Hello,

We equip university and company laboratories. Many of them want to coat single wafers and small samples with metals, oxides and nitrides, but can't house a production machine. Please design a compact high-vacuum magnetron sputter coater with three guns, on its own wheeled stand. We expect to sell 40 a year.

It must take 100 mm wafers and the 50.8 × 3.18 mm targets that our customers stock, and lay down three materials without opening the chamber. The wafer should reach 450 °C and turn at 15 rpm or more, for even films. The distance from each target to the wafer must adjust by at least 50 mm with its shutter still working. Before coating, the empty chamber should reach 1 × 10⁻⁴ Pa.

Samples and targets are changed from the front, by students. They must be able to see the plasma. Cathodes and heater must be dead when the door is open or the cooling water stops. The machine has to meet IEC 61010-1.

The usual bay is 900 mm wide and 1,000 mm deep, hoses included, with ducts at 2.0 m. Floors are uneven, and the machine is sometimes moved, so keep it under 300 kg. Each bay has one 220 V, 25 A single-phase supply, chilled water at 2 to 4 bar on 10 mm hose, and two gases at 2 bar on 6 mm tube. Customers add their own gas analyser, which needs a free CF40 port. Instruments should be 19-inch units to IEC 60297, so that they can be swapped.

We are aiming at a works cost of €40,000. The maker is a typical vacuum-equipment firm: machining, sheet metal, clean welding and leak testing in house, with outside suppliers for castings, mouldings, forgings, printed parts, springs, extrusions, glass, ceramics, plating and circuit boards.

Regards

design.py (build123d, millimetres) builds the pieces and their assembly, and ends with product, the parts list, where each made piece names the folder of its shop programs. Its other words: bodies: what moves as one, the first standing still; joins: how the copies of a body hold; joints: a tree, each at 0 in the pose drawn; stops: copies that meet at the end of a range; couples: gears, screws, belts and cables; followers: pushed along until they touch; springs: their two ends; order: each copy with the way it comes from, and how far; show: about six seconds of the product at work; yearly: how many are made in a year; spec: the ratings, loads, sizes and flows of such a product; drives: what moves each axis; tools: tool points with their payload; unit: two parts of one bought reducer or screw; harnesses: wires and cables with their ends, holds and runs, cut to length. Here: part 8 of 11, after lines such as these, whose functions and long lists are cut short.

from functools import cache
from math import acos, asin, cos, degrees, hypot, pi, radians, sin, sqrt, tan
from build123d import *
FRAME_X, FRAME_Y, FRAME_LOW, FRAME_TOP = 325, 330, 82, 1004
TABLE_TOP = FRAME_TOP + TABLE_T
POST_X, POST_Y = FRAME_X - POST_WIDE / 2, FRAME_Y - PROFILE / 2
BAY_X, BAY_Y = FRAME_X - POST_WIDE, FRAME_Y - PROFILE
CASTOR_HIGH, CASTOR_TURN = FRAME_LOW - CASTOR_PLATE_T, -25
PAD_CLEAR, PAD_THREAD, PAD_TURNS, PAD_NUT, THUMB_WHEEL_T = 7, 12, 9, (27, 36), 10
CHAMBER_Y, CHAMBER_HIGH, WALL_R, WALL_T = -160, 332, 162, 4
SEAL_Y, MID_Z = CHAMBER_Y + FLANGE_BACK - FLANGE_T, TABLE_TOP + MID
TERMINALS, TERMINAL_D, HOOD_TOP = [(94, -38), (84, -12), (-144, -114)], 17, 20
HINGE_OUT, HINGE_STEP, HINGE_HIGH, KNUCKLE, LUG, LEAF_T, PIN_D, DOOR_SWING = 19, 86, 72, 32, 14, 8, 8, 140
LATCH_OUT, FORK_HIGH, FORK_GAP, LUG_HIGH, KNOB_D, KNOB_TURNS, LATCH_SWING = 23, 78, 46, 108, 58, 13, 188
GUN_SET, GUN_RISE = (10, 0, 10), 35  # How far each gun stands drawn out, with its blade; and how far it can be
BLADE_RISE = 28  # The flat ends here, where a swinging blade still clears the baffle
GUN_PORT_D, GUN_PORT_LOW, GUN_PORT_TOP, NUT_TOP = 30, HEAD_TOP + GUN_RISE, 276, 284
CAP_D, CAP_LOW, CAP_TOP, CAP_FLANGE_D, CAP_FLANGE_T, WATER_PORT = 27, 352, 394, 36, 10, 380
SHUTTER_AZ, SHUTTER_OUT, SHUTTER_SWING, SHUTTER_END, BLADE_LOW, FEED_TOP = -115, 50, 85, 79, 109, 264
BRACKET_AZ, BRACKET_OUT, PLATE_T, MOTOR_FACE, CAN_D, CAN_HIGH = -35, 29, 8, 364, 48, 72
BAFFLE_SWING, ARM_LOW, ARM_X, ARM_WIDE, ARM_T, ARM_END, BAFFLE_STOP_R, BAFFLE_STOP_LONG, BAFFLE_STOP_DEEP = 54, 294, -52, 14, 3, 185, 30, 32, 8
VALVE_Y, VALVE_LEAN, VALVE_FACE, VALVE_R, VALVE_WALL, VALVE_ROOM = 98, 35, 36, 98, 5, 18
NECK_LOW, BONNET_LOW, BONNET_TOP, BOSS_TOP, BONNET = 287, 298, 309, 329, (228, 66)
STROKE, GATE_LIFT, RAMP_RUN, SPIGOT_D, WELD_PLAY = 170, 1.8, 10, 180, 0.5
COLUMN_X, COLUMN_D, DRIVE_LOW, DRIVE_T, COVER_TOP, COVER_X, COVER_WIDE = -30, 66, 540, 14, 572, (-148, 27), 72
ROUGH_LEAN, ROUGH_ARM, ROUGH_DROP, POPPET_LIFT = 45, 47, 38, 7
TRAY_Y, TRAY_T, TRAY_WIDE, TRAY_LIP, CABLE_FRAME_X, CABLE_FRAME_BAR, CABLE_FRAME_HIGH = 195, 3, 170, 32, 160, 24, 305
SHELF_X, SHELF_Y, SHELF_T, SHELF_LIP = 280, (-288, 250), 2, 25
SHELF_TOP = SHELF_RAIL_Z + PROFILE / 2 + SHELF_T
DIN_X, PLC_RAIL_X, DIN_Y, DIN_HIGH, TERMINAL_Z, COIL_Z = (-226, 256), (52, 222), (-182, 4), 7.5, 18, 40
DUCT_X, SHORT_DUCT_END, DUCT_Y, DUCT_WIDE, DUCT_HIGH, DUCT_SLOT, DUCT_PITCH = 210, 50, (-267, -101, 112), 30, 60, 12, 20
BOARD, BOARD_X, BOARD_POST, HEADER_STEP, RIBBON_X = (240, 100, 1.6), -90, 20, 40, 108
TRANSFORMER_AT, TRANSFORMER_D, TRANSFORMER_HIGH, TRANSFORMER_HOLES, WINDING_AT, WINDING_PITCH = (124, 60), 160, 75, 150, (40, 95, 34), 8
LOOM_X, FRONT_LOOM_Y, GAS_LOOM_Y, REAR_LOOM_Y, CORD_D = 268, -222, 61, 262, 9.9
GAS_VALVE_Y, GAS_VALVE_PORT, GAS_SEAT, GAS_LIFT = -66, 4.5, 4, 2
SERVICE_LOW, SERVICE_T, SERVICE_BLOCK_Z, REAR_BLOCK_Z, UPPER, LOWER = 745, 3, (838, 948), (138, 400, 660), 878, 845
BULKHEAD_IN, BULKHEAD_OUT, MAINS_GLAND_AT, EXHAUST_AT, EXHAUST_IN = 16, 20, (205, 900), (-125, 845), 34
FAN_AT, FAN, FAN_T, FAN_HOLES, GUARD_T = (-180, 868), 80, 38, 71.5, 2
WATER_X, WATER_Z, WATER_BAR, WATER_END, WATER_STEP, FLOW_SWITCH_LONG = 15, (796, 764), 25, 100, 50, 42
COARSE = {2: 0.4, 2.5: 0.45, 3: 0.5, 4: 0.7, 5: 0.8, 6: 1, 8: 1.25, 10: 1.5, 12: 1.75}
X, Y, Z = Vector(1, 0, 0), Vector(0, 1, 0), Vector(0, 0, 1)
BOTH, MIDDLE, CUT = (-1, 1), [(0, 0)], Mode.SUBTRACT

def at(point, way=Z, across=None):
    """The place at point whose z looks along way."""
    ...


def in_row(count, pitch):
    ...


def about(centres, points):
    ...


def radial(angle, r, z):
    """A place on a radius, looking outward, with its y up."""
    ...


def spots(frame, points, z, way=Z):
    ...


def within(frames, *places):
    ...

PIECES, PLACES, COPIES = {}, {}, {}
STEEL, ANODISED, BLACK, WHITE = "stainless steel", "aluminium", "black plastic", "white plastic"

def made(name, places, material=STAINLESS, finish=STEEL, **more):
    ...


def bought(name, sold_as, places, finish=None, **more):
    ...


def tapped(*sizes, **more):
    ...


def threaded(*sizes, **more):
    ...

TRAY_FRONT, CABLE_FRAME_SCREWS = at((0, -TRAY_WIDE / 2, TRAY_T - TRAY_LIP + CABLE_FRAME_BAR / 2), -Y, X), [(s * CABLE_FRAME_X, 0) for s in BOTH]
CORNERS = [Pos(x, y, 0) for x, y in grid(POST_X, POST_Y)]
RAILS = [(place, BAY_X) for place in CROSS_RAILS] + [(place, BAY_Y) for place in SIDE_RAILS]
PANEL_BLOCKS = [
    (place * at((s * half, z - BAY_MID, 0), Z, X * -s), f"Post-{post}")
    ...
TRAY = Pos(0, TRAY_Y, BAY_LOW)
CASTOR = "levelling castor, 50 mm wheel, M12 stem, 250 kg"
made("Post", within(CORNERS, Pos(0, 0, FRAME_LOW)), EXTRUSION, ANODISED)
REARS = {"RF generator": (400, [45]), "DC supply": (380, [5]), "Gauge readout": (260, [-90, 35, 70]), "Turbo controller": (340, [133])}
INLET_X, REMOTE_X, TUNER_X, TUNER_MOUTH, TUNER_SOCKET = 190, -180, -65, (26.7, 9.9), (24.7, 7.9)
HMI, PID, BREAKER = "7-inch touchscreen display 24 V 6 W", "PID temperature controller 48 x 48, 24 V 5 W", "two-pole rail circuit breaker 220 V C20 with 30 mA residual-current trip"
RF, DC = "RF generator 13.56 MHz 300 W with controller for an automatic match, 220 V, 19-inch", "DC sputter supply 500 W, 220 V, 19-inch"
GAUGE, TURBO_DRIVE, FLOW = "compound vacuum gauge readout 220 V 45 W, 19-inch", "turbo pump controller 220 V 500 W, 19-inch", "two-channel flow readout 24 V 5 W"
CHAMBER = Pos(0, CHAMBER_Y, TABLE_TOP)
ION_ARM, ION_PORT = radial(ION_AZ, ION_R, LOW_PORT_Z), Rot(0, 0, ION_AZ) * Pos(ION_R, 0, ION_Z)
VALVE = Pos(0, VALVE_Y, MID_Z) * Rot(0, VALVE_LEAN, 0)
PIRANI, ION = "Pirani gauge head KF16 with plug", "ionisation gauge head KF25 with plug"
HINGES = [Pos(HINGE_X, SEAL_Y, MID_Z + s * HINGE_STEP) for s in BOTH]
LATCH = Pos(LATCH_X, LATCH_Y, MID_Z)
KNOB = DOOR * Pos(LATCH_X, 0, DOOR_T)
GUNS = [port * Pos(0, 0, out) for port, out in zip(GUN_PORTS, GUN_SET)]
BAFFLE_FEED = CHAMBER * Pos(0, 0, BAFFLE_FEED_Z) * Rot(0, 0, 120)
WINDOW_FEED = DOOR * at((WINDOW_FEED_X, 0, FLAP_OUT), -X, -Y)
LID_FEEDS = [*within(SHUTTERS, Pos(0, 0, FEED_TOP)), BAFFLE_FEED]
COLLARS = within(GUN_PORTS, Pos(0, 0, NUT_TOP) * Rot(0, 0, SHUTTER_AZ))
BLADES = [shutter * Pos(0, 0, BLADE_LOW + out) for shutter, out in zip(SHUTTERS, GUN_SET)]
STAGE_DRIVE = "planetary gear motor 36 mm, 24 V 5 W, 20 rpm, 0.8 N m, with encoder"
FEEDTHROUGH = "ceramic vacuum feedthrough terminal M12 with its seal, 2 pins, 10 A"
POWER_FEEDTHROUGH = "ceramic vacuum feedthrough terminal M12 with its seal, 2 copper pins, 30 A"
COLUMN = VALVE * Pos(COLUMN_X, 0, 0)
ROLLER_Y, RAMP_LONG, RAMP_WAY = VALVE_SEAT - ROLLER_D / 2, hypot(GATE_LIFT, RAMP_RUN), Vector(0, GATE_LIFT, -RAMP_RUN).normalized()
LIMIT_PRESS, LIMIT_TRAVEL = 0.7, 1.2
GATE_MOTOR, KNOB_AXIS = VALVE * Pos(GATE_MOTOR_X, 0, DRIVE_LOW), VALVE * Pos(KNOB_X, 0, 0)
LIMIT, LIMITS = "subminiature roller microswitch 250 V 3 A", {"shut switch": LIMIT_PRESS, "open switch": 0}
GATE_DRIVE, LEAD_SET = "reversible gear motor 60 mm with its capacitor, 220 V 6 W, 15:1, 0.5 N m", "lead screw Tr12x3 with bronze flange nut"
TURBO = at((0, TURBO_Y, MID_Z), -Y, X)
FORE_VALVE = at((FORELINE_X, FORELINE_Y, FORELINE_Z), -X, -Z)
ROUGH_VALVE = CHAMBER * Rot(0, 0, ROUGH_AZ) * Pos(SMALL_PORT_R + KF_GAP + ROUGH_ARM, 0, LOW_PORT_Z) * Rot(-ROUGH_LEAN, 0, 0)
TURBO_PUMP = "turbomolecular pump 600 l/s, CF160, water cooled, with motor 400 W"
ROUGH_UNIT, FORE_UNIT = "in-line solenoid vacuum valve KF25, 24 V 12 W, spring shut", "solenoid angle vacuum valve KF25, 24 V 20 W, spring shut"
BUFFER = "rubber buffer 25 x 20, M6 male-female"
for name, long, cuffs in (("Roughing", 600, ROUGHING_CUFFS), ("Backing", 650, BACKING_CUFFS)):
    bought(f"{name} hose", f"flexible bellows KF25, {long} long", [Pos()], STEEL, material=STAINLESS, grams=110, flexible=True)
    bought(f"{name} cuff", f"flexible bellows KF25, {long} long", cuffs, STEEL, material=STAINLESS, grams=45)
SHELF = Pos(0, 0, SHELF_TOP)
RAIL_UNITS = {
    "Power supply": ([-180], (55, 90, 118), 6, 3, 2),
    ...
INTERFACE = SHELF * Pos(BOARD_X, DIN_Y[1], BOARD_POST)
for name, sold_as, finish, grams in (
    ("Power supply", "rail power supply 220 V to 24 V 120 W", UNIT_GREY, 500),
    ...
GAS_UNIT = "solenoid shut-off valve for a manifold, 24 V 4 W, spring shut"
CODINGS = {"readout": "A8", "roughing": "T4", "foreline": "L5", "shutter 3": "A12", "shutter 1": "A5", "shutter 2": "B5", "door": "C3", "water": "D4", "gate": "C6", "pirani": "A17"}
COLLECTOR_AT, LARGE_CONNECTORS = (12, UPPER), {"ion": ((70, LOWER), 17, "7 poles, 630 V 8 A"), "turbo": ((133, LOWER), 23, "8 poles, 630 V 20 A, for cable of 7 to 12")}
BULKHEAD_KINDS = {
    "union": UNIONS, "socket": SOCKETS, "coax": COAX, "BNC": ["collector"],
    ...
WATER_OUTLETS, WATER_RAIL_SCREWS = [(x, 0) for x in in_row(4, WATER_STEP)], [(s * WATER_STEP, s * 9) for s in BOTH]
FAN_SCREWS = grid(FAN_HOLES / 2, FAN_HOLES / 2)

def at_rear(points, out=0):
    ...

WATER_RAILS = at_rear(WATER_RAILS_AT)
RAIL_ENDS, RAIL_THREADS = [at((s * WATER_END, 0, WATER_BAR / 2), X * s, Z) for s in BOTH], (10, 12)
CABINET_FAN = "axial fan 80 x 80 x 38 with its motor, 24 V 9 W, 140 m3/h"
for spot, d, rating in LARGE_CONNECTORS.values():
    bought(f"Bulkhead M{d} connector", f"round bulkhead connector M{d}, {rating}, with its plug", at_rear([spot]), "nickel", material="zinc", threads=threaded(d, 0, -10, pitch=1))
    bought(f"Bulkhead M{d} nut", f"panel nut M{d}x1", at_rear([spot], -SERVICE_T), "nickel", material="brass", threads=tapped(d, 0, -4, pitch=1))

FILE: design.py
bought("Fan screw", "ISO4762 M4x50", at_rear(about([FAN_AT], FAN_SCREWS), GUARD_T), STEEL)
bought("Fan nut", "self-locking nut M4", spots(PLACES["Fan"][0], FAN_SCREWS, -FAN_T), "zinc steel", material="steel", threads=tapped(4, 0, -4))
made("Water rail", WATER_RAILS, "brass C360", "brass", threads=tapped(10, WATER_BAR, WATER_BAR - 7, WATER_OUTLETS, pitch=1) + [hole for end, d in zip(RAIL_ENDS, RAIL_THREADS) for hole in tapped(d, 0, -10, on=Plane(end), pitch=1)])
bought("Water rail screw", "ISO7380 M4x8", [spot for place in WATER_RAILS for spot in spots(place, WATER_RAIL_SCREWS, -SERVICE_T, -Z)], STEEL)
for name, hose, rails, outlets in (("Gun outlet", 6, WATER_RAILS[:1], WATER_OUTLETS[:3]), ("Turbo outlet", 8, WATER_RAILS, WATER_OUTLETS[3:])):
    bought(name, f"push-in fitting {hose} mm, M10x1", [spot for place in rails for spot in spots(place, outlets, WATER_BAR)], "nickel", material="brass", threads=threaded(10, 0, -6, pitch=1))
bought("Rail plug", "screw plug M10x1 with seal", within(WATER_RAILS, RAIL_ENDS[0]), "nickel", material="brass", threads=threaded(10, 0, -6, pitch=1))
bought("Chiller fitting", "push-in fitting 10 mm, M12x1", within(WATER_RAILS, RAIL_ENDS[1]), "nickel", material="brass", threads=threaded(12, 0, -6, pitch=1))
bought("Flow switch", "in-line water flow switch 0.6 l/min, 24 V 1 A, M10x1 to 6 mm hose", spots(WATER_RAILS[1], WATER_OUTLETS[:3], WATER_BAR), "nickel", material="brass", grams=60, threads=threaded(10, 0, -6, pitch=1))


# ---------------------------------------------------------------- Tie mounts: place, and the copy that each is stuck to; the bundle runs along its y

def on_post(post, heights):
    corner = CORNERS[post - 1].position
    return [(at((corner.X, BAY_Y * corner.Y / POST_Y, z), Y * -corner.Y, X), f"Post-{post}") for z in heights]


def under_table(points, along):
    return [(at((x, y, FRAME_TOP), -Z, Z.cross(along)), "Table-1") for x, y in points]


CORD_X, LOW_SOCKETS = RAIL_UNITS["Inlet terminals"][0][0], REARS["Gauge readout"][1] + REARS["Turbo controller"][1]
MOUNTS = {
    "table": [(Pos(x, 270, TABLE_TOP) * Rot(0, 0, turn), "Table-1") for x, turn in ((-43, -22), (74, 15), (-98, -18), (-148, -19))],
    "table edge": [(Pos(x, 292, TABLE_TOP) * Rot(0, 0, turn), "Table-1") for x, turn in ((-175, -24), (110, 14), (141, 18), (171, 18), (201, 18), (10, 0))],
    "valve": [(VALVE * at((x, VALVE_ROOM + VALVE_WALL, z), Y, X) * Rot(0, 0, -30), "Valve cheek-1") for x, z in ((0, 230), (58, 130))],
    "gun": [(Pos(x, y, TABLE_TOP) * Rot(0, 0, turn), "Table-1") for x, y, turn in ((-88, 170, -24), (132, 105, 24))],
    "chamber": [(CHAMBER * radial(117, WALL_R, 248), "Chamber wall-1")],
    "door lead": [(Pos(x, y, TABLE_TOP) * Rot(0, 0, turn), "Table-1") for x, y, turn in ((186, -215, 0), (150, -45, 35), (40, 220, 0))],
    "left": [(SHELF * Pos(-LOOM_X, y, 0), "Shelf-1") for y in (-180, 0, 170)],
    "right": [(SHELF * Pos(LOOM_X, y, 0), "Shelf-1") for y in (-180, 0, 170)],
    "cord": [(SHELF * Pos(x, y, 0), "Shelf-1") for x, y in ((CORD_X, -55), (CORD_X, 55), (240, 150))],
    "gas": [(SHELF * Pos(106, GAS_LOOM_Y, 0) * Rot(0, 0, 90), "Shelf-1")],
    "lip": [(SHELF * at((x, SHELF_Y[1], 10 - SHELF_LIP), Y, X), "Shelf-1") for x in (-90, -40, -10, 45, 70, 133, EXHAUST_AT[0], TUNER_X, COLLECTOR_AT[0])],
    "frame": [(TRAY * TRAY_FRONT * Pos(x, CABLE_FRAME_HIGH, TRAY_T), "Cable frame-1") for x in LOW_SOCKETS],
    "front left": on_post(1, (760, 900)),
    "rear left": on_post(2, (230, 440, 540, 770, 840)),
    "front right": on_post(3, (760, 910)),
    "rear right": on_post(4, (780,)),
    "front": under_table([(x, FRONT_LOOM_Y) for x in (-205, -12, 125)], X),
    "heater": under_table([(218, -172)], X),
    "service": under_table([(x, REAR_LOOM_Y) for x in (-225, 0)], X),
}
SADDLES = [mount for mounts in MOUNTS.values() for mount in mounts]
bought("Cable saddle", "self-adhesive cable tie mount 20 x 20", [place for place, _ in SADDLES], WHITE, material="ABS")


# ---------------------------------------------------------------- Names of copies, and steps

THROUGH_DOOR = Y * -350


def each(*names):
    return [copy for name in names for copy in COPIES[name]]


def nth(k, *names):
    return [COPIES[name][k] for name in names]


def share(k, among, *names):
    """The copies that fall to the k-th of several like modules."""
    return [copy for name in names for copy in each(name)[k * len(PLACES[name]) // among:(k + 1) * len(PLACES[name]) // among]]


def unit(sold_as):
    return [name for name, piece in PIECES.items() if piece.get("bought") == sold_as]


def point(place, local=(0, 0, 0)):
    return [round(v, 3) for v in Plane(place).from_local_coords(local)]


def direction(place, local=Z):
    return [round(v, 6) + 0 for v in Plane(place).from_local_coords(local) - place.position]


def place_of(copy):
    name, _, number = copy.rpartition("-")
    return PLACES[name][int(number) - 1]


def put(names, way, travel):
    return [{"put": [names] if isinstance(names, str) else names, "from": list(way), "travel": travel}]


def fit(names, travel, local=Z, via=None):
    """Each copy comes along one of its own axes, after the move via; copies of a piece that come the same way share a step."""
    steps = {}
    for copy in names:
        steps.setdefault((copy.rpartition("-")[0], *direction(place_of(copy), local)), []).append(copy)
    return [step for key, together in steps.items() for step in (led(together, Vector(key[1:]) * travel, via) if via else put(together, key[1:], travel))]


def from_the_side(names, travel):
    """Fits copies through the nearer side of the frame."""
    return [step for copy in names for step in fit([copy], travel, via=X * (120 if place_of(copy).position.X > 0 else -120))]


def led(names, *moves):
    return [{"put": [names] if isinstance(names, str) else names, "path": [list(move) for move in moves]}]


def group(name, first, *steps):
    return [{"group": name, "steps": [{"put": [first] if isinstance(first, str) else first}, *sum(steps, [])]}]


def flange_bolts(k):
    """Each bolt comes in from the side, along its radius, and then into its hole."""
    steps = []
    for bolt in share(k, 2, "Flange bolt"):
        out = Vector(place_of(bolt).position.X, 0, place_of(bolt).position.Z - MID_Z).normalized()
        steps += led(bolt, Y * 31 * BOTH[k], out * 25, X * (400 if out.X > 0 else -400))
    return steps


def stand_order():
    steps = []
    for k, name in enumerate(each("Cross rail", "Side rail")):
        nuts = nth(2 * (k % 2) + (k > 5), "Upright nut") + share(k % 2, 2, "Tray nut" if k < 6 else "Shelf nut") if 4 <= k < 8 else []
        slid = [put(nut, Y, 2 * BAY_Y) for nut in nuts]
        steps += group(f"rail {k + 1}", name, *slid, fit(share(k, len(RAILS), "Barrel nut"), 45), fit(share(k, len(RAILS), "Rail screw"), 45))
    steps += [{"put": ["@rail 1"]}] + put(["Post-1", "Post-3"], Z, 50) + put("@rail 5", -Z, 50) + put("@rail 6", -Z, 50) + put(["Post-2", "Post-4"], Z, 50) + put("@rail 2", -Z, 50)
    slid = each("Angle nut", "Panel block", "Mains nut", "Strip nut", "Earth nut")
    for z in sorted({round(place_of(copy).position.Z) for copy in slid}):
        steps += put([copy for copy in slid if round(place_of(copy).position.Z) == z], Z, FRAME_TOP + 20 - z)
    steps += put("@rail 7", Z, 400) + put("@rail 8", Z, 400)
    for k in (3, 4, 9, 10):
        steps += put(f"@rail {k}", Z, 50)
    steps += put(each("Castor plate"), -Z, 20) + fit(each("Castor screw"), 25)
    for k in range(4):
        steps += put(nth(k, *unit(CASTOR)), -Z, 20)
    steps += led("Pump tray-1", Z * 2, Y * -120, Z * 60) + fit(each("Tray screw", "Cable frame", "Cable frame screw") + saddles_on("Cable frame"), 15)
    for k in range(4):
        steps += put(nth(k, *unit(BUFFER)), Z, 15)
    steps += group("vane pump", "Vane pump-1", kf_joint(25, 8, "Mist filter-1")) + put("@vane pump", Y, 240) + fit(each("Vane pump screw"), 14)
    steps += from_the_side(each("Socket strip", "Strip screw", "Frame earth stud", "Frame earth washer", "Frame earth screw"), 40)
    steps += group("table", "Table-1", fit(saddles_on("Table") + each("Heater transformer", "Transformer screw"), 12)) + put("@table", Z, 100)
    for screw, way in zip(each("Table screw"), (-Y, Y, -Y, Y, -X, -X, X, X)):
        steps += fit([screw], 52, via=way * 100)
    steps += fit(each("Rack upright"), 140, X) + from_the_side(each("Upright screw"), 15)
    return steps + put(each("Left rack angle", "Right rack angle"), -Y, 40) + fit(each("Angle screw"), 40, via=Y * -80)


def feedthrough_order(k, shaft, knob):
    return fit(nth(k, "Feed seal", "Feed gland"), 15) + fit([shaft], 245 if k < 3 else 165) + fit(nth(k, "Shaft clip"), 12, -X) + fit([knob], 75) + fit(nth(k, "Sleeve screw"), 15)


def motor_order(k):
    return fit(share(k, 4, "Motor screw"), 14)


def chamber_order():
    return group(
        "chamber", "Chamber wall-1", fit(each("Pump tube"), 110), fit(each("Pump flange", "Spare port", "Roughing port", "Small port", "Gauge arm"), 30), fit(each("Gauge port"), 20, X),
        put("Chamber floor-1", -Z, 20), put("Chamber lid-1", Z, 20), fit(each("Gun port", "Feed port"), 60), put("Door flange-1", -Y, 20),
    ) + put("@chamber", Z, 30) + fit(each("Chamber screw", "Chamber earth stud", "Chamber earth washer", "Chamber earth screw"), 65, via=Y * -320) + fit(saddles_on("Chamber wall"), 10)


def gun_order(k):
    def mine(*names):
        return share(k, 3, *names)

    axis = Vector(direction(GUNS[k]))
    steps = group(f"cathode back {k + 1}", mine("Pole plate"), fit(mine("Water tube", "Contact bridge"), 15))
    steps += group(f"stem {k + 1}", mine("Gun housing"), fit(mine("Gun stem"), 15), fit(mine("Stem liner"), 230))
    steps += group(
        f"gun {k + 1}", mine("Cooling block"), fit(mine("Centre magnet", "Ring magnet", "Inner water seal", "Outer water seal"), 25), put(f"@cathode back {k + 1}", axis, 20),
        fit(mine("Block screw"), 20), fit(mine("Cathode seal", "Cathode insulator", "Housing seal"), 250), put(f"@stem {k + 1}", axis, 250), fit(mine("Cathode screw"), 30),
        fit(mine("Target", "Target ring", "Ground shield"), 70, -Z), fit(mine("Shield screw"), 10))
    steps += led(f"@gun {k + 1}", axis * -200, Y * -450)
    steps += fit(mine("Stem seal", "Gland ferrule", "Gland nut", "Depth collar"), 135) + fit(mine("Collar screw"), 20)
    steps += group(f"bracket {k + 1}", mine("Bracket foot"), fit(mine("Bracket post", "Foot screw"), 20)) + put(f"@bracket {k + 1}", axis, 15) + fit(mine("Foot set screw"), 10)
    steps += feedthrough_order(k, *nth(k, "Shutter shaft", "Feed sleeve"))
    steps += group(f"coupling {k + 1}", nth(k, "Coupling"), fit(mine("Shutter finger"), 8)) + put(f"@coupling {k + 1}", axis, 15)
    steps += group(
        f"shutter drive {k + 1}", mine("Motor plate"), fit(mine("Shutter stop"), 10), put(mine("Shutter motor", "Shutter motor shaft"), axis, 25), motor_order(k),
        fit(mine("Motor can", "Can band"), 75), fit(mine("Can screw", "Shutter plug"), 20))
    steps += put(f"@shutter drive {k + 1}", axis, 55) + fit(mine("Post screw"), 20) + fit(share(k, 4, "Coupling screw"), 8)
    steps += fit(mine("Tube seal", "Gun manifold", "Gun cap", "Power jack") + [each("Power plug", "RF plug")[k]], 35) + fit(mine("Water fitting", "Cap screw"), 10)
    steps += group(f"blade {k + 1}", mine("Shutter blade"), fit(nth(k, "Blade hub"), 10)) + led(f"@blade {k + 1}", axis * -(80 + GUN_SET[k]), THROUGH_DOOR)
    return steps + fit(nth(k, "Hub screw"), 10, via=None if k else X * 70)  # The left gun's screw lies behind its head


def baffle_order():
    steps = fit(each("Baffle stop"), 35, via=THROUGH_DOOR) + feedthrough_order(3, "Baffle shaft-1", "Baffle sleeve-1") + fit(["Thumb screw-1"], 12)
    steps += group("baffle", "Baffle arm-1", put("Baffle-1", -Y, 10), fit(nth(3, "Blade hub"), 10)) + led("@baffle", Z * -30, THROUGH_DOOR)
    return steps + fit(nth(3, "Hub screw"), 10)


# Body, pins and seal of each floor terminal
TERMINAL_COPIES = [share(0, 2, *unit(FEEDTHROUGH)), each(*unit(POWER_FEEDTHROUGH)), share(1, 2, *unit(FEEDTHROUGH))]


def stage_order():
    bearings = [nth(k, "Spindle bearing outer", "Spindle bearing inner") for k in range(2)]
    steps = group("spindle", "Spindle-1", put(bearings[0], Z, 130), put("Bearing spacer-1", -Z, 60), put(bearings[1], -Z, 40))
    steps += group("stage drive", "Motor lantern-1", put(each(*unit(STAGE_DRIVE)), -Z, 25), motor_order(3))
    steps += group(
        "spindle unit", "Spindle housing-1", put("Spindle seal-1", -Z, 60), put("Spindle seal-2", -Z, 60), put("@spindle", -Z, 160), put("Bearing cap-1", -Z, 35), put("Coupling-4", -Z, 15),
        put("@stage drive", -Z, 40), fit(each("Lantern screw"), 25), fit(share(3, 4, "Coupling screw"), 25), put("Floor seal-1", Z, 110))
    steps += led("@spindle unit", Z * -165, THROUGH_DOOR) + fit(each("Housing screw"), 170, via=THROUGH_DOOR) + fit(each("Stage post"), 105, via=THROUGH_DOOR)
    for k, (x, _) in enumerate(TERMINALS):
        steps += led(TERMINAL_COPIES[k], Z * 105, X * (-20 if x > 0 else 20), THROUGH_DOOR)
    steps += group("heater can", "Heater base-1", put("Heater can-1", Z, 10)) + led("@heater can", Z * 62, THROUGH_DOOR) + fit(each("Heater base screw"), 68, via=THROUGH_DOOR)
    for k in range(3):
        steps += fit(share(k, 3, "Heater spacer") + each("Heat shield")[k:k + 1], 66, via=THROUGH_DOOR)
    steps += group("heater plate", "Heater plate-1", put("Heater-1", -Z, 10), put("Heater cover-1", -Z, 55), fit(each("Element screw"), 12), put(each("Thermocouple"), -Z, 15))
    steps += led("@heater plate", Z * 62, THROUGH_DOOR) + fit(each("Heater screw"), 62, via=THROUGH_DOOR)
    steps += [step for k, (x, _) in enumerate(TERMINALS) for step in led(nth(k, "Terminal hood"), Z * 45, X * (10 if x > 0 else 20), THROUGH_DOOR)]
    return steps + group("platen", "Platen-1", fit(each("Sample clip", "Clip screw"), 8)) + led("@platen", Z * 20, Y * -300)


def door_order():
    steps = group(
        "door", "Door frame-1", put(each("Door cap"), -Y, 10), fit(each("Door skin", "Window tube", "Window flange", "Window feed port"), 40),
        feedthrough_order(4, "Flap shaft-1", "Feed sleeve-4"), fit(["Thumb screw-2"], 15), fit(each("Window flap", "Flap screw"), 60),
        fit(each("Window seal", "Window glass", "Window washer", "Window ring", "Window screw", "Door magnet"), 20), put("Door seal-1", Y, 10),
        put(each("Door leaf"), -X, 10), put("Latch lug-1", X, 10), fit(each("Door leaf screw", "Lug screw"), 30))
    steps += put(each("Body leaf"), -X, 10) + put("Latch fork-1", X, 10) + fit(each("Body leaf screw", "Fork screw", "Door switch", "Door switch screw"), 18)
    steps += put("@door", -Y, 40) + fit(each("Hinge pin"), 65) + put("Latch trunnion-1", X, 30) + fit(each("Trunnion pin"), 30)
    steps += fit(each("Latch stud"), 60) + group("knob", "Latch knob-1", fit(each("Thrust washer"), 8, -Z))
    return steps + put("@knob", -Y, 45) + fit(each("Latch stop nut"), 20)


def gate_valve_order():
    up = direction(VALVE)
    steps = group(
        "valve body", "Valve cheek-1", put("Valve flange-2", Y, 10), put("Valve rim-1", -Y, 15), put("Valve cheek-2", -Y, 10),
        put("Valve flange-1", -Y, 10), put("Valve neck-1", up, 10))
    steps += group("gate disc", "Gate disc-1", fit(each("Gate seal"), 10), put(each("Left gate wedge", "Gate wedge"), Y, 10), fit(each("Wedge screw", "Gate bumper", "Bumper screw", "Gate spring"), 14))
    steps += group(
        "gate", "Gate carriage-1", put("@gate disc", -Vector(up), 120), fit(each("Ramp roller", "Gate pin"), 30),
        *[put(nth(k, "Gate bearing outer", "Gate bearing inner"), direction(pin), 10) for k, pin in enumerate(PLACES["Gate pin"])], fit(each("Gate skid", "Skid screw"), 16))
    steps += group("gate stem", "Gate stem-1", fit(each("Gate bellows", "Bellows collar"), 270, -Z))
    steps += group("bonnet", "Valve bonnet-1", put("@gate stem", up, 280), put("Bonnet seal-1", -Vector(up), 230), put("@gate", -Vector(up), 30), fit(each("Gate stem screw"), 20))
    steps += group(
        "gate drive", "Drive plate-1", put(each("Screw bearing outer", "Screw bearing inner"), -Vector(up), 12), fit(each("Bearing keeper", "Keeper screw"), 14),
        put(each(*unit(GATE_DRIVE)), -Vector(up), 35), fit(each("Gate motor screw"), 25))
    steps += group(
        "gate valve", "@valve body", put("@bonnet", up, 400), fit(each("Bonnet screw"), 25), put(each(*unit(LEAD_SET)), up, 40), fit(each("Lead nut screw"), 22),
        put("Valve column-1", up, 240), fit(each("Pilot screw", "Flag pin"), 25), put("@gate drive", up, 35), fit(each("Column screw", "Screw gear", "Gear washer", "Gear end screw"), 25), fit(["Gear screw-1"], 35),
        fit(each("Motor gear"), 25), fit(["Gear screw-2"], 35), fit(each("Gear cover"), 60), fit(each("Cover screw", "Valve knob"), 20), fit(each("Knob screw"), 45), fit(each("Switch box"), 20, X), fit(each("Switch carrier", "Carrier screw"), 50),
        *[put(nth(k, *unit(LIMIT)), direction(VALVE, X), 50) for k in range(2)], fit(each("Switch box screw", "Shut limit screw", "Limit screw", "Lid post", "Valve plug", "Switch lid", "Switch lid screw") + saddles_on("Valve cheek"), 50))
    return steps + put("Pump gasket-1", Y, 10) + put("@gate valve", Y, 30) + flange_bolts(0)


def saddles_on(*hosts):
    return [f"Cable saddle-{k + 1}" for k, (_, host) in enumerate(SADDLES) if host in each(*hosts)]


def panel_earth(k, kind="Panel"):
    return fit(nth(k, f"{kind} earth stud", f"{kind} earth washer", f"{kind} earth screw"), 15)


def cabinet_order():
    steps = group(
        "gas block", "Gas block-1", fit(each("Gallery plug", "Air filter", "Block fitting", "Gas seal", "Flow controller"), 10),
        *[put(nth(k, *unit(GAS_UNIT)), Z, 10) for k in range(3)], fit(each("Meter screw", "Gas valve screw"), 120))
    steps += group(
        "shelf", "Shelf-1", fit(each("Shelf earth stud"), 15), fit(each("Shelf earth nut"), 10, -Z), fit(each("Shelf earth washer", "Shelf earth screw"), 15),
        fit(each("Mounting rail", "Short rail", "Mounting rail screw", "Duct", "Short duct", "Board post", "Interface board", "Board screw"), 30), fit(each("Duct screw"), 70),
        fit(each(*RAIL_UNITS, "PLC", "End clamp", "Matching network") + saddles_on("Shelf"), 20), put("@gas block", Z, 20), fit(each("Unit screw"), 12))
    steps += led("@shelf", Z * (SHELF_LIP + 2), X * 650) + from_the_side(each("Shelf screw"), 15)
    steps += fit(each("Gas tube"), 95, via=Y * 260) + fit(each("Mix tube"), 50, via=Y * 260)
    steps += group("water feed", "Water rail-1", fit(each("Gun outlet") + nth(0, "Turbo outlet", "Rail plug", "Chiller fitting"), 10))
    steps += group("water return", "Water rail-2", fit(each("Flow switch") + nth(1, "Turbo outlet", "Rail plug", "Chiller fitting"), 10))
    steps += group(
        "service panel", "Service panel-1", panel_earth(1), fit(each(*[f"Bulkhead {kind}" for kind in BULKHEAD_KINDS], "Mains gland"), 35),
        fit(each("Bulkhead M23 nut", "Bulkhead M17 nut", "Bulkhead nut", "Coax nut", "Mains gland nut"), 20, -Z),
        put("Exhaust elbow-1", -Y, 40), put(each(*unit(CABINET_FAN)), -Y, 10), fit(each("Exhaust nut", "Fan guard", "Fan screw"), 55), fit(each("Fan nut"), 12, -Z),
        put("@water feed", Y, 10), put("@water return", Y, 10), fit(each("Water rail screw"), 12))
    return steps + put("@service panel", Y, 40) + fit(each("Service screw"), 15) + put(each("Mains box", "Mains plug"), Y, 15) + fit(each("Mains screw"), 15) + from_the_side(saddles_on("Post"), 40)


def kf_clamp(size, k):
    """The jaws close from both sides; those of the ionisation gauge first come down past the lid."""
    steps = []
    for half in (nth(k, f"KF{size} nut jaw"), nth(k, f"KF{size} jaw", f"KF{size} wing screw")):
        side = Vector(direction(place_of(half[0]), Y))
        steps += led(half, side * 30, Vector(direction(ION_PORT, X)) * 20, Z * 400) if (size, k) == (25, 0) else put(half, side, 30)
    return steps


def kf_joint(size, k, names):
    """The centring ring, then what is joined, then the clamp."""
    ring = nth(k, f"KF{size} ring")
    return fit(ring, 8) + put(names, direction(place_of(ring[0])), 12) + kf_clamp(size, k)


def lines_order():
    steps = put("Pump gasket-2", Y, 10) + put(each(*unit(TURBO_PUMP)), Y, 30) + flange_bolts(1)
    steps += put("Spare gasket-1", -X, 8) + put("Spare blank-1", -X, 10) + fit(each("Spare bolt"), 28)
    steps += kf_joint(16, 0, each(*unit(PIRANI))) + kf_joint(16, 1, "Gas adaptor-1") + fit(each("Gas fitting"), 8)
    for k, names in enumerate((unit(ION), unit(ROUGH_UNIT), unit(FORE_UNIT), ["Foreline tee"])):
        steps += kf_joint(25, k, each(*names))
    steps += fit(each("KF25 ring")[4:8], 8) + fit(each("Roughing cuff", "Backing cuff"), 10, -Z) + put("Roughing hose-1", -X, 200) + fit(each("Earth band"), 15) + put("Backing hose-1", Y, 300)
    return steps + [step for k in range(4, 8) for step in kf_clamp(25, k)] + fit(each("Hose earth washer", "Hose earth screw"), 12)


def rack_order():
    steps = group("breaker", "Breaker rail-1", put(each(*unit(BREAKER)), -Y, 10), fit(each("Breaker end clamp"), 10))
    steps += group(
        "control panel", "Control panel-1", fit(each("Breaker stud"), 15), panel_earth(0),
        *[put(each(*unit(name)), -Y, 90) for name in (HMI, PID)], fit(each("Push button", "Buzzer"), 35),
        fit(each("Screen clip", "Controller clip", "Button nut"), 90, -Z), fit(each("Breaker post"), 15), put("@breaker", Y, 90), fit(each("Breaker rail screw"), 15))
    for names in (each(*unit(TURBO_DRIVE)), each(*unit(GAUGE)), share(1, 2, *unit(DC)), share(0, 2, *unit(DC)), each(*unit(RF)), "@control panel"):
        steps += put(names, -Y, 440)
    steps += put(each(*unit(FLOW)), -X, 200) + fit(each("Duct lid", "Short duct lid"), 15)
    steps += group("blank panel", "Blank panel-1", panel_earth(2)) + put("@blank panel", -Y, 40) + fit(each("Rack screw"), 14)
    for k, cover in enumerate(each("Side panel", "Rear panel")):
        steps += group(f"cover {k + 1}", cover, panel_earth(k, "Cover"))
    steps += put("@cover 1", -X, 40) + put("@cover 2", X, 40) + led("@cover 3", Y * 4, Z * -12, X * 20, Y * 2)
    return steps + fit(each("Panel screw"), 14) + put("Vial-1", Z, 20)


ORDER = [
    *stand_order(), *chamber_order(), *baffle_order(), *gun_order(2), *gun_order(0), *gun_order(1),
    *stage_order(), *door_order(), *gate_valve_order(), *cabinet_order(), *lines_order(), *rack_order(),
]


# ---------------------------------------------------------------- What moves, and what holds

def joined(how, firsts, seconds):
    """Joins the copies in pairs, or all of the first to a single second."""
    return [[a, b, how] for a, b in zip(firsts, [seconds] * len(firsts) if isinstance(seconds, str) else seconds)]


def joint(name, kind, place, local=Z, on="frame", **more):
    return {"name": name, "type": kind, "on": on, "moves": name, "at": point(place), "axis": direction(place, local), **more}


GAS_JOINTS = ("argon valve", "second gas valve", "vent valve")
GATE_ROLLERS = {f"gate roller {k}": roller for k, roller in enumerate(each("Ramp roller", "Gate bearing outer"), 1)}
BODIES = {
    "frame": ["Table-1"],
    "door": each(
        "Door frame", "Door skin", "Door cap", "Door seal", "Door magnet", "Window tube", "Window flange", "Window seal", "Window glass", "Window washer", "Window ring", "Window screw",
        "Door leaf", "Door leaf screw", "Latch lug", "Lug screw", "Window feed port") + nth(4, "Feed seal", "Feed gland") + ["Thumb screw-2"],
    "window shutter": each("Flap shaft", "Window flap", "Flap screw") + nth(4, "Sleeve screw", "Shaft clip") + ["Feed sleeve-4"],
    "latch": each("Latch trunnion", "Latch stud", "Latch stop nut"),
    "latch knob": each("Latch knob", "Thrust washer"),
    "baffle": each("Baffle shaft", "Baffle sleeve", "Baffle arm", "Baffle") + nth(3, "Sleeve screw", "Shaft clip", "Blade hub", "Hub screw"),
    **{
        f"gun {k + 1}": [*share(
            k, 3, "Gun stem", "Gun housing", "Ground shield", "Shield screw", "Target", "Target ring", "Cooling block", "Centre magnet", "Ring magnet", "Inner water seal", "Outer water seal",
            "Pole plate", "Block screw", "Water tube", "Cathode insulator", "Cathode seal", "Housing seal", "Cathode screw", "Stem liner", "Gun manifold", "Contact bridge", "Tube seal",
            "Gun cap", "Cap screw", "Power jack", "Water fitting"), plug]
        for k, plug in enumerate(each("Power plug", "RF plug"))
    },
    **{f"blade {k + 1}": nth(k, "Shutter blade", "Blade hub", "Hub screw") for k in range(3)},
    **{
        f"shutter {k + 1}": nth(k, "Shutter shaft", "Feed sleeve", "Sleeve screw", "Shaft clip", "Coupling", "Shutter finger", "Shutter motor shaft") + share(k, 4, "Coupling screw")
        for k in range(3)
    },
    "stage": each("Spindle", "Spindle bearing inner", "Platen", "Sample clip", "Clip screw", "Stage motor shaft") + share(3, 4, "Coupling", "Coupling screw"),
    "gate": each("Gate carriage", "Gate pin", "Gate bearing inner", "Gate skid", "Skid screw", "Gate spring", "Gate stem", "Gate stem screw", "Lead nut", "Lead nut screw", "Flag pin"),
    "gate lift": each("Gate disc", "Gate seal", "Left gate wedge", "Gate wedge", "Wedge screw", "Gate bumper", "Bumper screw"),
    **{name: [roller] for name, roller in GATE_ROLLERS.items()},
    **{name: nth(k, "Limit plunger") for k, name in enumerate(LIMITS)},
    "gate screw": each("Lead screw", "Screw bearing inner", "Screw gear", "Gear washer", "Gear end screw") + ["Gear screw-1"],
    "gate knob": each("Motor gear", "Gate motor shaft", "Valve knob", "Knob screw") + ["Gear screw-2"],
    "roughing valve": each("Roughing poppet"),
    "foreline valve": each("Foreline poppet"),
    "turbo rotor": each("Turbo rotor"),
    "fan": each("Fan rotor"),
    **{name: nth(k, "Gas plunger") for k, name in enumerate(GAS_JOINTS)},
    **{f"castor {k + 1}": nth(k, "Castor body") for k in range(4)},
    **{f"levelling pad {k + 1}": nth(k, "Castor pad") for k in range(4)},
    **{f"wheel {k + 1}": nth(k, "Castor wheel") for k in range(4)},
}

JOINS = [
    # TIG welds, from the vacuum side where the torch reaches
    *joined("weld", each("Chamber floor", "Chamber lid", "Door flange", "Pump tube", "Spare port", "Roughing port", "Small port", "Gauge arm"), "Chamber wall-1"),
    *joined("weld", each("Chamber floor", "Chamber lid"), "Door flange-1"),
    *joined("weld", each("Gun port", "Feed port"), "Chamber lid-1"),
    *joined("weld", each("Pump flange", "Gauge port", "Heater can", "Bellows collar"), each("Pump tube", "Gauge arm", "Heater base", "Valve bonnet")),
    *joined("weld", each("Gate bellows"), "Bellows collar-1"),  # Microplasma, lip to lip between copper chills; its other end likewise to the stem's lip
    *joined("weld", each("Door skin", "Door cap"), "Door frame-1"),
    *joined("weld", each("Door cap", "Window tube"), "Door skin-1"),
    *joined("weld", each("Window flange", "Window feed port"), "Window tube-1"),
    *joined("weld", each("Gun stem"), each("Gun housing")),
    *joined("weld", each("Blade hub"), each("Shutter blade", "Baffle arm")),
    *joined("weld", each("Baffle"), "Baffle arm-1"),
    *joined("weld", each("Valve cheek", "Valve neck"), "Valve rim-1"),
    *joined("weld", each("Valve cheek"), "Valve neck-1"),
    *joined("weld", each("Valve flange"), each("Valve cheek")[::-1]),
    *joined("weld", each("Panel earth stud", "Cover earth stud"), each("Control panel", "Service panel", "Blank panel", "Side panel", "Rear panel")),  # Stud welds, by capacitor discharge
    *joined("weld", each("Breaker stud"), "Control panel-1"),
    *joined("solder", each("Water tube") * 2, sorted(each("Pole plate") * 2) + sorted(each("Contact bridge") * 2)),  # Silver braze by torch
    *[join for k in range(3) for join in joined("magnet", share(k, 3, "Centre magnet", "Ring magnet"), f"Pole plate-{k + 1}")],
    *joined("glue", each("Can band", "Door magnet"), each("Motor can", "Door frame")),
    *joined("glue", each("Latch stud"), "Latch trunnion-1"),  # Thread locker
    *joined("clamp", each("Screen clip", "Controller clip"), each("Touchscreen", "Heat controller")),
    *joined("clamp", each("Panel block"), [post for _, post in PANEL_BLOCKS]),
    *joined("clamp", each("Earth band"), "Backing cuff-2"),
    *joined("clamp", each("KF16 nut jaw"), each("Small port")),
    *joined("clamp", each("KF25 nut jaw")[1:4], each("Roughing valve", "Foreline valve", "Foreline tee")),
    *joined("clamp", each("KF25 nut jaw"), each("Gauge port", "Roughing port", "Turbo pump", "Foreline valve", "Roughing valve", "Foreline tee", "Foreline tee", "Vane pump")),
    *joined("press", each("Hinge pin"), each("Body leaf")),
    *joined("press", each("Trunnion pin"), "Latch fork-1"),
    *joined("press", each("Thrust washer"), "Latch knob-1"),
    *joined("press", each("Shutter finger"), each("Coupling")),
    *joined("press", each("Shutter stop"), sorted(each("Motor plate") * 2)),
    *joined("press", each("Baffle stop"), "Chamber lid-1"),
    *joined("glue", each("Flag pin"), "Gate stem-1"),  # Thread locker, on the air side of the bellows
    *joined("press", each("Spindle bearing inner"), "Spindle-1"),
    *joined("press", each("Spindle seal"), "Spindle housing-1"),
    *joined("press", each("Screw bearing inner"), "Lead screw-1"),
    *joined("press", each("Gate pin"), "Gate carriage-1"),
    *joined("press", each("Gate bearing inner"), each("Gate pin")),
    *joined("snap", each(*RAIL_UNITS) + share(0, 2, "End clamp"), "Mounting rail-1"),
    *joined("snap", each("PLC") + share(1, 2, "End clamp"), "Short rail-1"),
    *joined("snap", each("Breaker", "Breaker end clamp"), "Breaker rail-1"),
    *joined("snap", each("Duct lid", "Short duct lid"), each("Duct", "Short duct")),
    *joined("crimp", each("Gas tube", "Mix tube") * 2, each("Block fitting", "Bulkhead union")),  # Swaged ferrules
    *joined("glue", each("Cable saddle"), [host for _, host in SADDLES]),
    *joined("rests", each("Terminal hood"), [body for body, *_ in TERMINAL_COPIES]),
    *joined("rests", each("Depth collar"), each("Gland nut")),
    *joined("rests", each("Flow readout", "Vial"), "Table-1"),
]

KNOB_LOOSE, PAD_DOWN = 360 * KNOB_TURNS, 360 * PAD_TURNS
GUN_RANGES = [[NUT_TOP + PLATE_T - CAP_LOW - out, GUN_RISE - out] for out in GUN_SET]
BLADE_RANGES = [[SHUTTER_END - BLADE_LOW - out, BLADE_RISE - out] for out in GUN_SET]
JOINTS = [
    joint("latch", "hinge", LATCH, range=[0, LATCH_SWING], after={"latch knob": KNOB_LOOSE}, holds_by="hand"),
    joint("latch knob", "screw", KNOB, on="latch", pitch=COARSE[10], range=[0, KNOB_LOOSE]),
    joint("door", "hinge", HINGES[0], -Z, range=[0, DOOR_SWING], after={"latch knob": KNOB_LOOSE, "latch": 100}, holds_by="hand"),
    joint("window shutter", "hinge", WINDOW_FEED, on="door", holds_by=["Feed seal-5", "Flap shaft-1"]),
    joint("baffle", "hinge", BAFFLE_FEED, range=[0, BAFFLE_SWING], holds_by=["Feed seal-4", "Baffle shaft-1"]),
    *[joint(f"shutter {k + 1}", "hinge", LID_FEEDS[k], -Z, range=[0, SHUTTER_SWING]) for k in range(3)],
    *[joint(f"gun {k + 1}", "slide", COLLARS[k], range=GUN_RANGES[k], after={f"shutter {k + 1}": SHUTTER_SWING}, holds_by=nth(k, "Depth collar", "Gun stem")) for k in range(3)],
    *[joint(f"blade {k + 1}", "slide", BLADES[k], on=f"shutter {k + 1}", range=BLADE_RANGES[k], after={f"gun {k + 1}": GUN_RANGES[k][1]}, holds_by=nth(k, "Hub screw", "Shutter shaft")) for k in range(3)],
    joint("stage", "hinge", CHAMBER),
    joint("gate", "slide", COLUMN * Pos(0, 0, BONNET_LOW), range=[0, STROKE]),
    joint("gate lift", "slide", VALVE * Pos(0, ROLLER_Y, 0), RAMP_WAY, on="gate", range=[0, RAMP_LONG]),
    *[joint(name, "hinge", place_of(roller), on="gate") for name, roller in GATE_ROLLERS.items()],
    *[joint(name, "slide", switch, X, range=[-pressed, LIMIT_TRAVEL - pressed]) for (name, pressed), switch in zip(LIMITS.items(), PLACES["Limit switch"])],
    joint("gate screw", "hinge", COLUMN * Pos(0, 0, DRIVE_LOW)),
    joint("gate knob", "hinge", KNOB_AXIS * Pos(0, 0, DRIVE_LOW)),
    joint("roughing valve", "slide", ROUGH_VALVE, range=[0, POPPET_LIFT]),
    joint("foreline valve", "slide", FORE_VALVE, range=[0, POPPET_LIFT]),
    joint("turbo rotor", "hinge", TURBO),
    joint("fan", "hinge", place_of("Fan rotor-1")),
    *[joint(name, "slide", plunger, range=[0, GAS_LIFT]) for name, plunger in zip(GAS_JOINTS, PLACES["Gas plunger"])],
    *[joint(f"castor {k + 1}", "hinge", corner * Pos(0, 0, CASTOR_HIGH)) for k, corner in enumerate(CORNERS)],
    *[joint(f"wheel {k + 1}", "hinge", wheel, on=f"castor {k + 1}") for k, wheel in enumerate(PLACES["Castor wheel"])],
    *[
        joint(f"levelling pad {k + 1}", "screw", spindle * Pos(0, 0, PAD_NUT[1]), -Z, on=f"castor {k + 1}", pitch=COARSE[PAD_THREAD], range=[0, PAD_DOWN])
        for k, spindle in enumerate(PLACES["Castor pad"])
    ],
]

STOPS = [
    {"joint": "door", "at": 0, "between": ["Door frame-1", "Door flange-1"]},
    {"joint": "door", "at": DOOR_SWING, "between": ["Door leaf-1", "Body leaf-1"]},
    *[{"joint": f"shutter {k + 1}", "at": end, "between": [f"Shutter finger-{k + 1}", stop]} for k in range(3) for end, stop in zip((0, SHUTTER_SWING), share(k, 3, "Shutter stop"))],
    *[{"joint": f"gun {k + 1}", "at": end, "between": nth(k, *pair)} for k in range(3) for end, pair in zip(GUN_RANGES[k], (("Gun cap", "Depth collar"), ("Gun housing", "Gun port")))],
    *[{"joint": f"blade {k + 1}", "at": end, "between": nth(k, "Hub screw", "Shutter shaft")} for k in range(3) for end in BLADE_RANGES[k]],
    *[{"joint": "baffle", "at": end, "between": ["Baffle arm-1", stop]} for end, stop in zip((0, BAFFLE_SWING), each("Baffle stop"))],
    *[{"joint": f"levelling pad {k + 1}", "at": end, "between": nth(k, "Castor pad", "Castor body")} for k in range(4) for end in (0, PAD_DOWN)],
    {"joint": "gate", "at": STROKE, "between": ["Gate stem-1", "Bearing keeper-1"]},
    *[{"joint": "gate lift", "at": end, "between": ["Gate wedge-1", "Ramp roller-4"]} for end in (0, RAMP_LONG)],
    *[{"joint": name, "at": end - pressed, "between": nth(k, "Limit plunger", "Limit switch")} for k, (name, pressed) in enumerate(LIMITS.items()) for end in (0, LIMIT_TRAVEL)],
    {"joint": "latch knob", "at": 0, "between": ["Thrust washer-1", "Latch lug-1"]},
    {"joint": "latch knob", "at": KNOB_LOOSE, "between": ["Latch knob-1", "Latch stop nut-1"]},
    *[{"joint": f"{name.lower()} valve", "at": lift, "between": [f"{name} poppet-1", f"{name} {stop}-1"]} for name in ("Roughing", "Foreline") for lift, stop in ((0, "valve"), (POPPET_LIFT, "coil"))],
    *[{"joint": name, "at": lift, "between": nth(k, "Gas plunger", "Gas valve")} for k, name in enumerate(GAS_JOINTS) for lift in (0, GAS_LIFT)],
]

DRIVES = [
    *[{"joint": f"shutter {k + 1}", "by": nth(k, "Shutter motor", "Shutter motor shaft"), "rated": 0.8, "peak": 2, "speed": 60} for k in range(3)],
    {"joint": "stage", "by": each("Stage motor", "Stage motor shaft"), "rated": 0.8, "peak": 2, "speed": 120},
    # 0.5 N m at 87 rpm on a lead of 3, 35% efficient; the screw locks itself
    {"joint": "gate", "by": each("Gate motor", "Gate motor shaft"), "rated": 370, "peak": 480, "speed": 4.3},
    {"joint": "roughing valve", "by": each("Roughing coil", "Roughing poppet"), "rated": 60, "peak": 120, "speed": 70},
    {"joint": "foreline valve", "by": each("Foreline coil", "Foreline poppet"), "rated": 120, "peak": 200, "speed": 70},
    {"joint": "turbo rotor", "by": each("Turbo pump", "Turbo rotor"), "rated": 0.1, "peak": 0.2, "speed": 162000},
    {"joint": "fan", "by": each(*unit(CABINET_FAN)), "rated": 0.009, "peak": 0.02, "speed": 36000},
    *[{"joint": name, "by": nth(k, *unit(GAS_UNIT)), "rated": 8, "peak": 12, "speed": 200} for k, name in enumerate(GAS_JOINTS)],
]


def all_shutters(angle):
    return {f"shutter {k + 1}": angle for k in range(3)}


SHOW = [
    {"move": {"roughing valve": POPPET_LIFT, "baffle": BAFFLE_SWING, "window shutter": 90, "fan": 240}, "seconds": 0.4},
    {"move": {"roughing valve": 0, "gate": STROKE, "foreline valve": POPPET_LIFT, "argon valve": GAS_LIFT, "turbo rotor": 720, "fan": 720}, "seconds": 1},
    {"move": {**all_shutters(SHUTTER_SWING), "baffle": 0, "second gas valve": GAS_LIFT, "stage": 150, "turbo rotor": 1440, "fan": 1440}, "seconds": 1.3},
    {"move": {**all_shutters(0), "gate": 0, "foreline valve": 0, "argon valve": 0, "second gas valve": 0, "latch knob": KNOB_LOOSE}, "seconds": 1.1},
    {"move": {"vent valve": GAS_LIFT, "latch": 100, "window shutter": 0}, "seconds": 0.5},
    {"move": {"door": 120}, "seconds": 1.2},
    {"move": {f"{name} {k + 1}": -15 - out for k, out in enumerate(GUN_SET) for name in ("gun", "blade")}, "seconds": 0.7},
    {"move": {**all_shutters(SHUTTER_SWING), "stage": 360, "baffle": BAFFLE_SWING}, "seconds": 1.6},
]


# ---------------------------------------------------------------- Wiring
# Mains 220 V, 18 A with everything on: inlet box with filter, cord through the gland, inlet terminals, breaker C20 with 30 mA trip on the control panel, six fuses:
#   10 A, contactor, socket strip: RF generator (3 A) and two DC supplies (3 A each)
#    5 A slow, contactor (live and neutral), heat cut-out, solid-state relay: heater transformer (3.8 A). Its unearthed 48 V (16.7 A) goes by the floor terminal
#        to the heater: 68 V peak is half of what strikes a glow in argon, and a fault to the chamber draws no current
#    1 A, two relays that lock each other out, a socket and cable of its own: gate motor (0.2 A)
#    2 A: 24 V supply (0.7 A)
#    6 A, relay, socket strip: vane pump (2 A)
#    6 A, socket strip: turbo controller (2.3 A) and gauge readout (0.2 A)
# Earth terminals: rail and shelf, frame stud, chamber stud, control and service panels, socket strip, 24 V supply, gate motor.
# Side, rear and blank panels each have a strap to a stud of the shelf. The backing hose is bonded to the vane pump.
# 24 V 5 A, through the fuses of the interface board:
#    2 A (+24V): touchscreen, heat controller, heat cut-out, relay coils, buzzer, cabinet fan; and behind 1 A (+24S) the AWG28 of the shutters' encoders and the PLC's ribbon
#    4 A (+24P): two vacuum valves (1.3 A), vent valve (0.2 A), two flow controllers with their readout (0.6 A), and RUN
# The start button sets RUN and the stop button drops it; it feeds the gate's relays, the stage motor, each shutter motor through 0.5 A, and the interlock chain through 1 A.
# The chain (0.6 A) runs through the door switch, each gun's flow switch and the gauge's set point of 10 Pa to SAFE. Past the PLC, this feeds the contactor,
# the generators' enabling relays and both process gas valves: nothing is live in an open chamber, and gas can't fill a shut one.
# Heat controller and heat cut-out each read a thermocouple of their own. The cut-out's second contact feeds the vent valve only when the heater plate is cool.
# Cathodes: guns 1 and 2 from the DC supplies (to 800 V, 1 A), gun 3 from the matching network; the screens are the return.
# The match tunes itself: its servos take 24 V (1 A) and their orders from the RF generator, by the tuner lead.

# The board's headers, six along the front and six along the rear: what each serves, and its nets from pin 1 on
HEADERS = {
    "J1": {"supply out": ("VIN", "0V"), "cut-out": ("+24V", "0V")},
    "J2": {"pump coil": ("+24V", "Y_PUMP"), "open coil": ("RUN", "Y_OPEN"), "shut coil": ("RUN", "Y_SHUT"), "contactor coil": ("SAFE", "0V")},
    "J3": {"touchscreen": ("+24V", "0V"), "controller": ("+24V", "0V"), "stage motor": ("STAGE", "0V", "+24V", "X_STAGE")},
    "J4": {"stop": ("+24P", "READY"), "start": ("READY", "RUN"), "buzzer": ("+24V", "Y_BUZZER")},
    "J5": {name: (f"ON{k}_A", f"ON{k}_B") for k, name in enumerate(("dc 1", "dc 2", "rf"), 1)},
    "J6": {"turbo drive": ("TURBO_A", "TURBO_B", "+24V", "X_SPEED"), "gauge": ("WATER", "SAFE", "+24V", "X_ROUGHED")},
    **{f"J{6 + k}": {f"shutter {k}": (f"S{k}_A", f"S{k}_B", "+24S", "0V", f"X_S{k}")} for k in (1, 2, 3)},
    "J10": {"roughing": ("ROUGH", "0V"), "foreline": ("FORE", "0V"), "door": ("CHAIN", "DOOR"), "water": ("DOOR", "WATER")},
    "J11": {"gate": ("+24V", "X_OPEN", "X_SHUT"), "readout": ("+24P", "0V"), "meter 1": ("+24P", "0V"), "meter 2": ("+24P", "0V")},
    "J12": {**{f"gas valve {k}": (plus, f"Y_GAS{k}") for k, plus in enumerate(("SAFE", "SAFE", "+24P"), 1)}, "fan": ("+24V", "0V")},
}
NETS = {end: nets for header in HEADERS.values() for end, nets in header.items()}
# How far each kind of plug or terminal stands out before the free length starts
STANDS_OUT = {"ferrule": 5, "ring": 11, "C13": 44, "D-sub": 34, "pluggable": 10, "IDC": 4.5, "RJ45": 22}
TIE_HIGH, TRUNK_HIGH, LAID_AFTER = 12, 15, "Flow readout-1"
CONTROL_CABLE_D, CORE_COLOURS = {2: 4.6, 3: 4.8, 4: 5.2, 5: 5.6}, ("white", "brown", "green", "yellow", "grey", "pink", "blue")  # DIN 47100
METER_NETS, GATE_NETS = ("SET1", "FLOW1", "SET2", "FLOW2"), ("GATE_U", "GATE_V", "N", "PE")
HEATER_NETS, HEATER_AMPS = ("AC48_A", "AC48_B"), 16.7
GLAND_X, GLAND_Z = MAINS_GLAND_AT


def end_on(copy, by, local, out=Z, row=None, **more):
    place = place_of(copy)
    return {"on": copy, "by": by, "at": point(place, local), "out": direction(place, out), **({"row": direction(place, row)} if row else {}), **more}


def bulkhead_end(name, side=1, by="lead", **more):
    piece, places = next(kind for kind in BULKHEAD_KINDS.items() if name in kind[1])
    keyed = {"keyed": f"coding {CODINGS[name]}"} if name in CODINGS else {}
    return end_on(f"Bulkhead {piece}-{list(places).index(name) + 1}", by, (0, 0, BULKHEAD_OUT if side > 0 else -BULKHEAD_IN), Z * side, **keyed, **more)


def rail_end(copy, side, z=TERMINAL_Z):
    _, (_, deep, _), pitch, *_ = RAIL_UNITS[copy.rpartition("-")[0]]
    return end_on(copy, "ferrule", (0, side * deep / 2, z), Y * side, X, pitch=pitch)


def rear_end(copy, by, x, **more):
    return end_on(copy, by, (x, 0, -REARS[copy.rpartition("-")[0]][0] - 20 * (by == "lead")), -Z, X, **more)


def winding_end(side):
    x, y, z = WINDING_AT
    return end_on("Heater transformer-1", "ferrule", (side * x, y, z), Y, X, pitch=WINDING_PITCH)


def pin_ends(name, terminal, by, z):
    """An end on each of the two pins of a floor terminal, above or below."""
    return {f"{name} {k}": end_on(pin, by, (0, 0, z), Z if z > 0 else -Z) for k, pin in enumerate(TERMINAL_COPIES[terminal][1:3], 1)}


def header_place(ref):
    """The x of a header on the board, and the side that it looks to."""
    side, k = divmod(int(ref[1:]) - 1, 6)
    return in_row(6, HEADER_STEP)[k], BOTH[side]


class Loom:
    """A harness. A way through it is a row of ends and holds, by name, with the points that the fitter leads it through between them."""

    def __init__(self, name, ends, after=LAID_AFTER, bend=12, dressed=True):
        self.how = {"dressed": True} if dressed and bend else {}
        self.entry, self.bend = {"name": name, "after": after, "ends": ends, "holds": {}, "runs": [], "wires": [], "cables": []}, bend
        self.spots = {key: Vector(end["at"]) + Vector(end["out"]) * STANDS_OUT.get(end["by"].split()[0], 0) for key, end in ends.items()}

    def on_board(self, ref, local, **more):
        self.entry["ends"][ref], self.spots[ref] = {"board": "Interface board-1", "ref": ref, **more}, Vector(point(INTERFACE, local))

    def hold(self, spot, along, **more):
        name = f"{'tie' if more else 'fork'} {len(self.entry['holds']) + 1}"
        self.entry["holds"][name], self.spots[name] = {"at": list(spot), "along": list(Vector(along).normalized()), **more}, Vector(spot)
        return name

    def tie(self, where, k=0, high=TIE_HIGH):
        mount = MOUNTS[where][k]
        return self.hold(point(mount[0], (0, 0, high)), direction(mount[0], Y), tie=f"Cable saddle-{SADDLES.index(mount) + 1}")

    def fork(self, spot, along, *branches, **how):
        """A breakout; each branch is an end with the points on its way here."""
        name = self.hold(spot, along)
        for branch in branches:
            self.run(*branch, name, **how)
        return name

    def pin_tails(self, name, z):
        """From both pins of a floor terminal straight to that height."""
        return [(pin, (self.spots[pin].X, self.spots[pin].Y, z)) for pin in (f"{name} 1", f"{name} 2")]

    def strip(self, name, spot, along, *branches, by="strip"):
        """Where a cable's jacket ends, and its cores part; or where two hoses are coupled."""
        self.entry["ends"][name], self.spots[name] = {"by": by, "at": list(spot), "along": list(along)}, Vector(spot)
        for branch in branches:
            self.run(*branch, name)

    def length(self, way, slack, step):
        corners = [self.spots[stop] if isinstance(stop, str) else Vector(stop) for stop in way]
        legs = [b - a for a, b in zip(corners, corners[1:]) if (b - a).length > 0.01]
        long = sum(leg.length for leg in legs)
        for a, b in zip(legs, legs[1:]):
            turn = radians(a.get_angle(b))
            if turn > 0.01 and self.bend:
                r = min(self.bend, min(a.length, b.length) / 2 / tan(turn / 2))
                long -= r * (2 * tan(turn / 2) - turn)
        return round(long + 0.5) if self.bend else step * round(long * slack / step)

    def run(self, *way, slack=1.04, step=5, **how):
        stops = [k for k, stop in enumerate(way) if isinstance(stop, str)]
        for a, b in zip(stops, stops[1:]):
            points = [[round(v, 1) for v in spot] for spot in way[a + 1:b]]
            self.entry["runs"].append({"via": [way[a], self.length(way[a:b + 1], slack, step), *points, way[b]], **self.how, **how})

    def duct(self, k, way, ends, run_in=DUCT_PITCH, through=False):
        """Gathers ends in a duct, each through the nearest slot, toward its left (-1) or right (1) mouth; gives the breakouts in turn."""
        y, z, slots = DUCT_Y[k], DUCT_LOOM_Z, {}
        for end in ends:
            spot = self.spots[end]
            x = DUCT_PITCH * (spot.X // DUCT_PITCH + 0.5)
            side = 1 if spot.Y > y else -1
            before = [(x, y + side * (DUCT_WIDE / 2 + 3), spot.Z)] * (abs(x - spot.X) > 1)
            slots.setdefault(x, []).append((end, *before, (x, y, z)))
        taps, lone = sorted(slots, reverse=way < 0), []
        if len(slots[taps[0]]) == 1 and not through:
            lone = slots[taps.pop(0)]
        forks = [self.fork((x + way * run_in, y, z), X * way, *slots[x], *lone * (x == taps[0])) for x in taps]
        self.run(*forks[:-1])
        self.run(*forks[-2:], **{"in": each("Duct", "Short duct")[k]})  # Here it is fullest
        return forks

    def wires(self, *rows):
        self.entry["wires"] += map(list, rows)
        return self.entry

    def cable(self, kind, d, start, end, **more):
        self.entry["cables"].append({"kind": kind, "d": d, "from": start, "to": end, **more})
        return self.entry


DUCT_LOOM_Z, SIDE_LOOM_Z, TOP_LOOM_Z, POST_LOOM_Y = SHELF_TOP + DIN_HIGH + TERMINAL_Z, SHELF_TOP + TIE_HIGH, FRAME_TOP - TIE_HIGH, BAY_Y - TIE_HIGH


def cores(*nets_and_colours, amps):
    return [[net, str(k), str(k), colour, amps * (net != "PE")] for k, (net, colour) in enumerate(nets_and_colours, 1)]
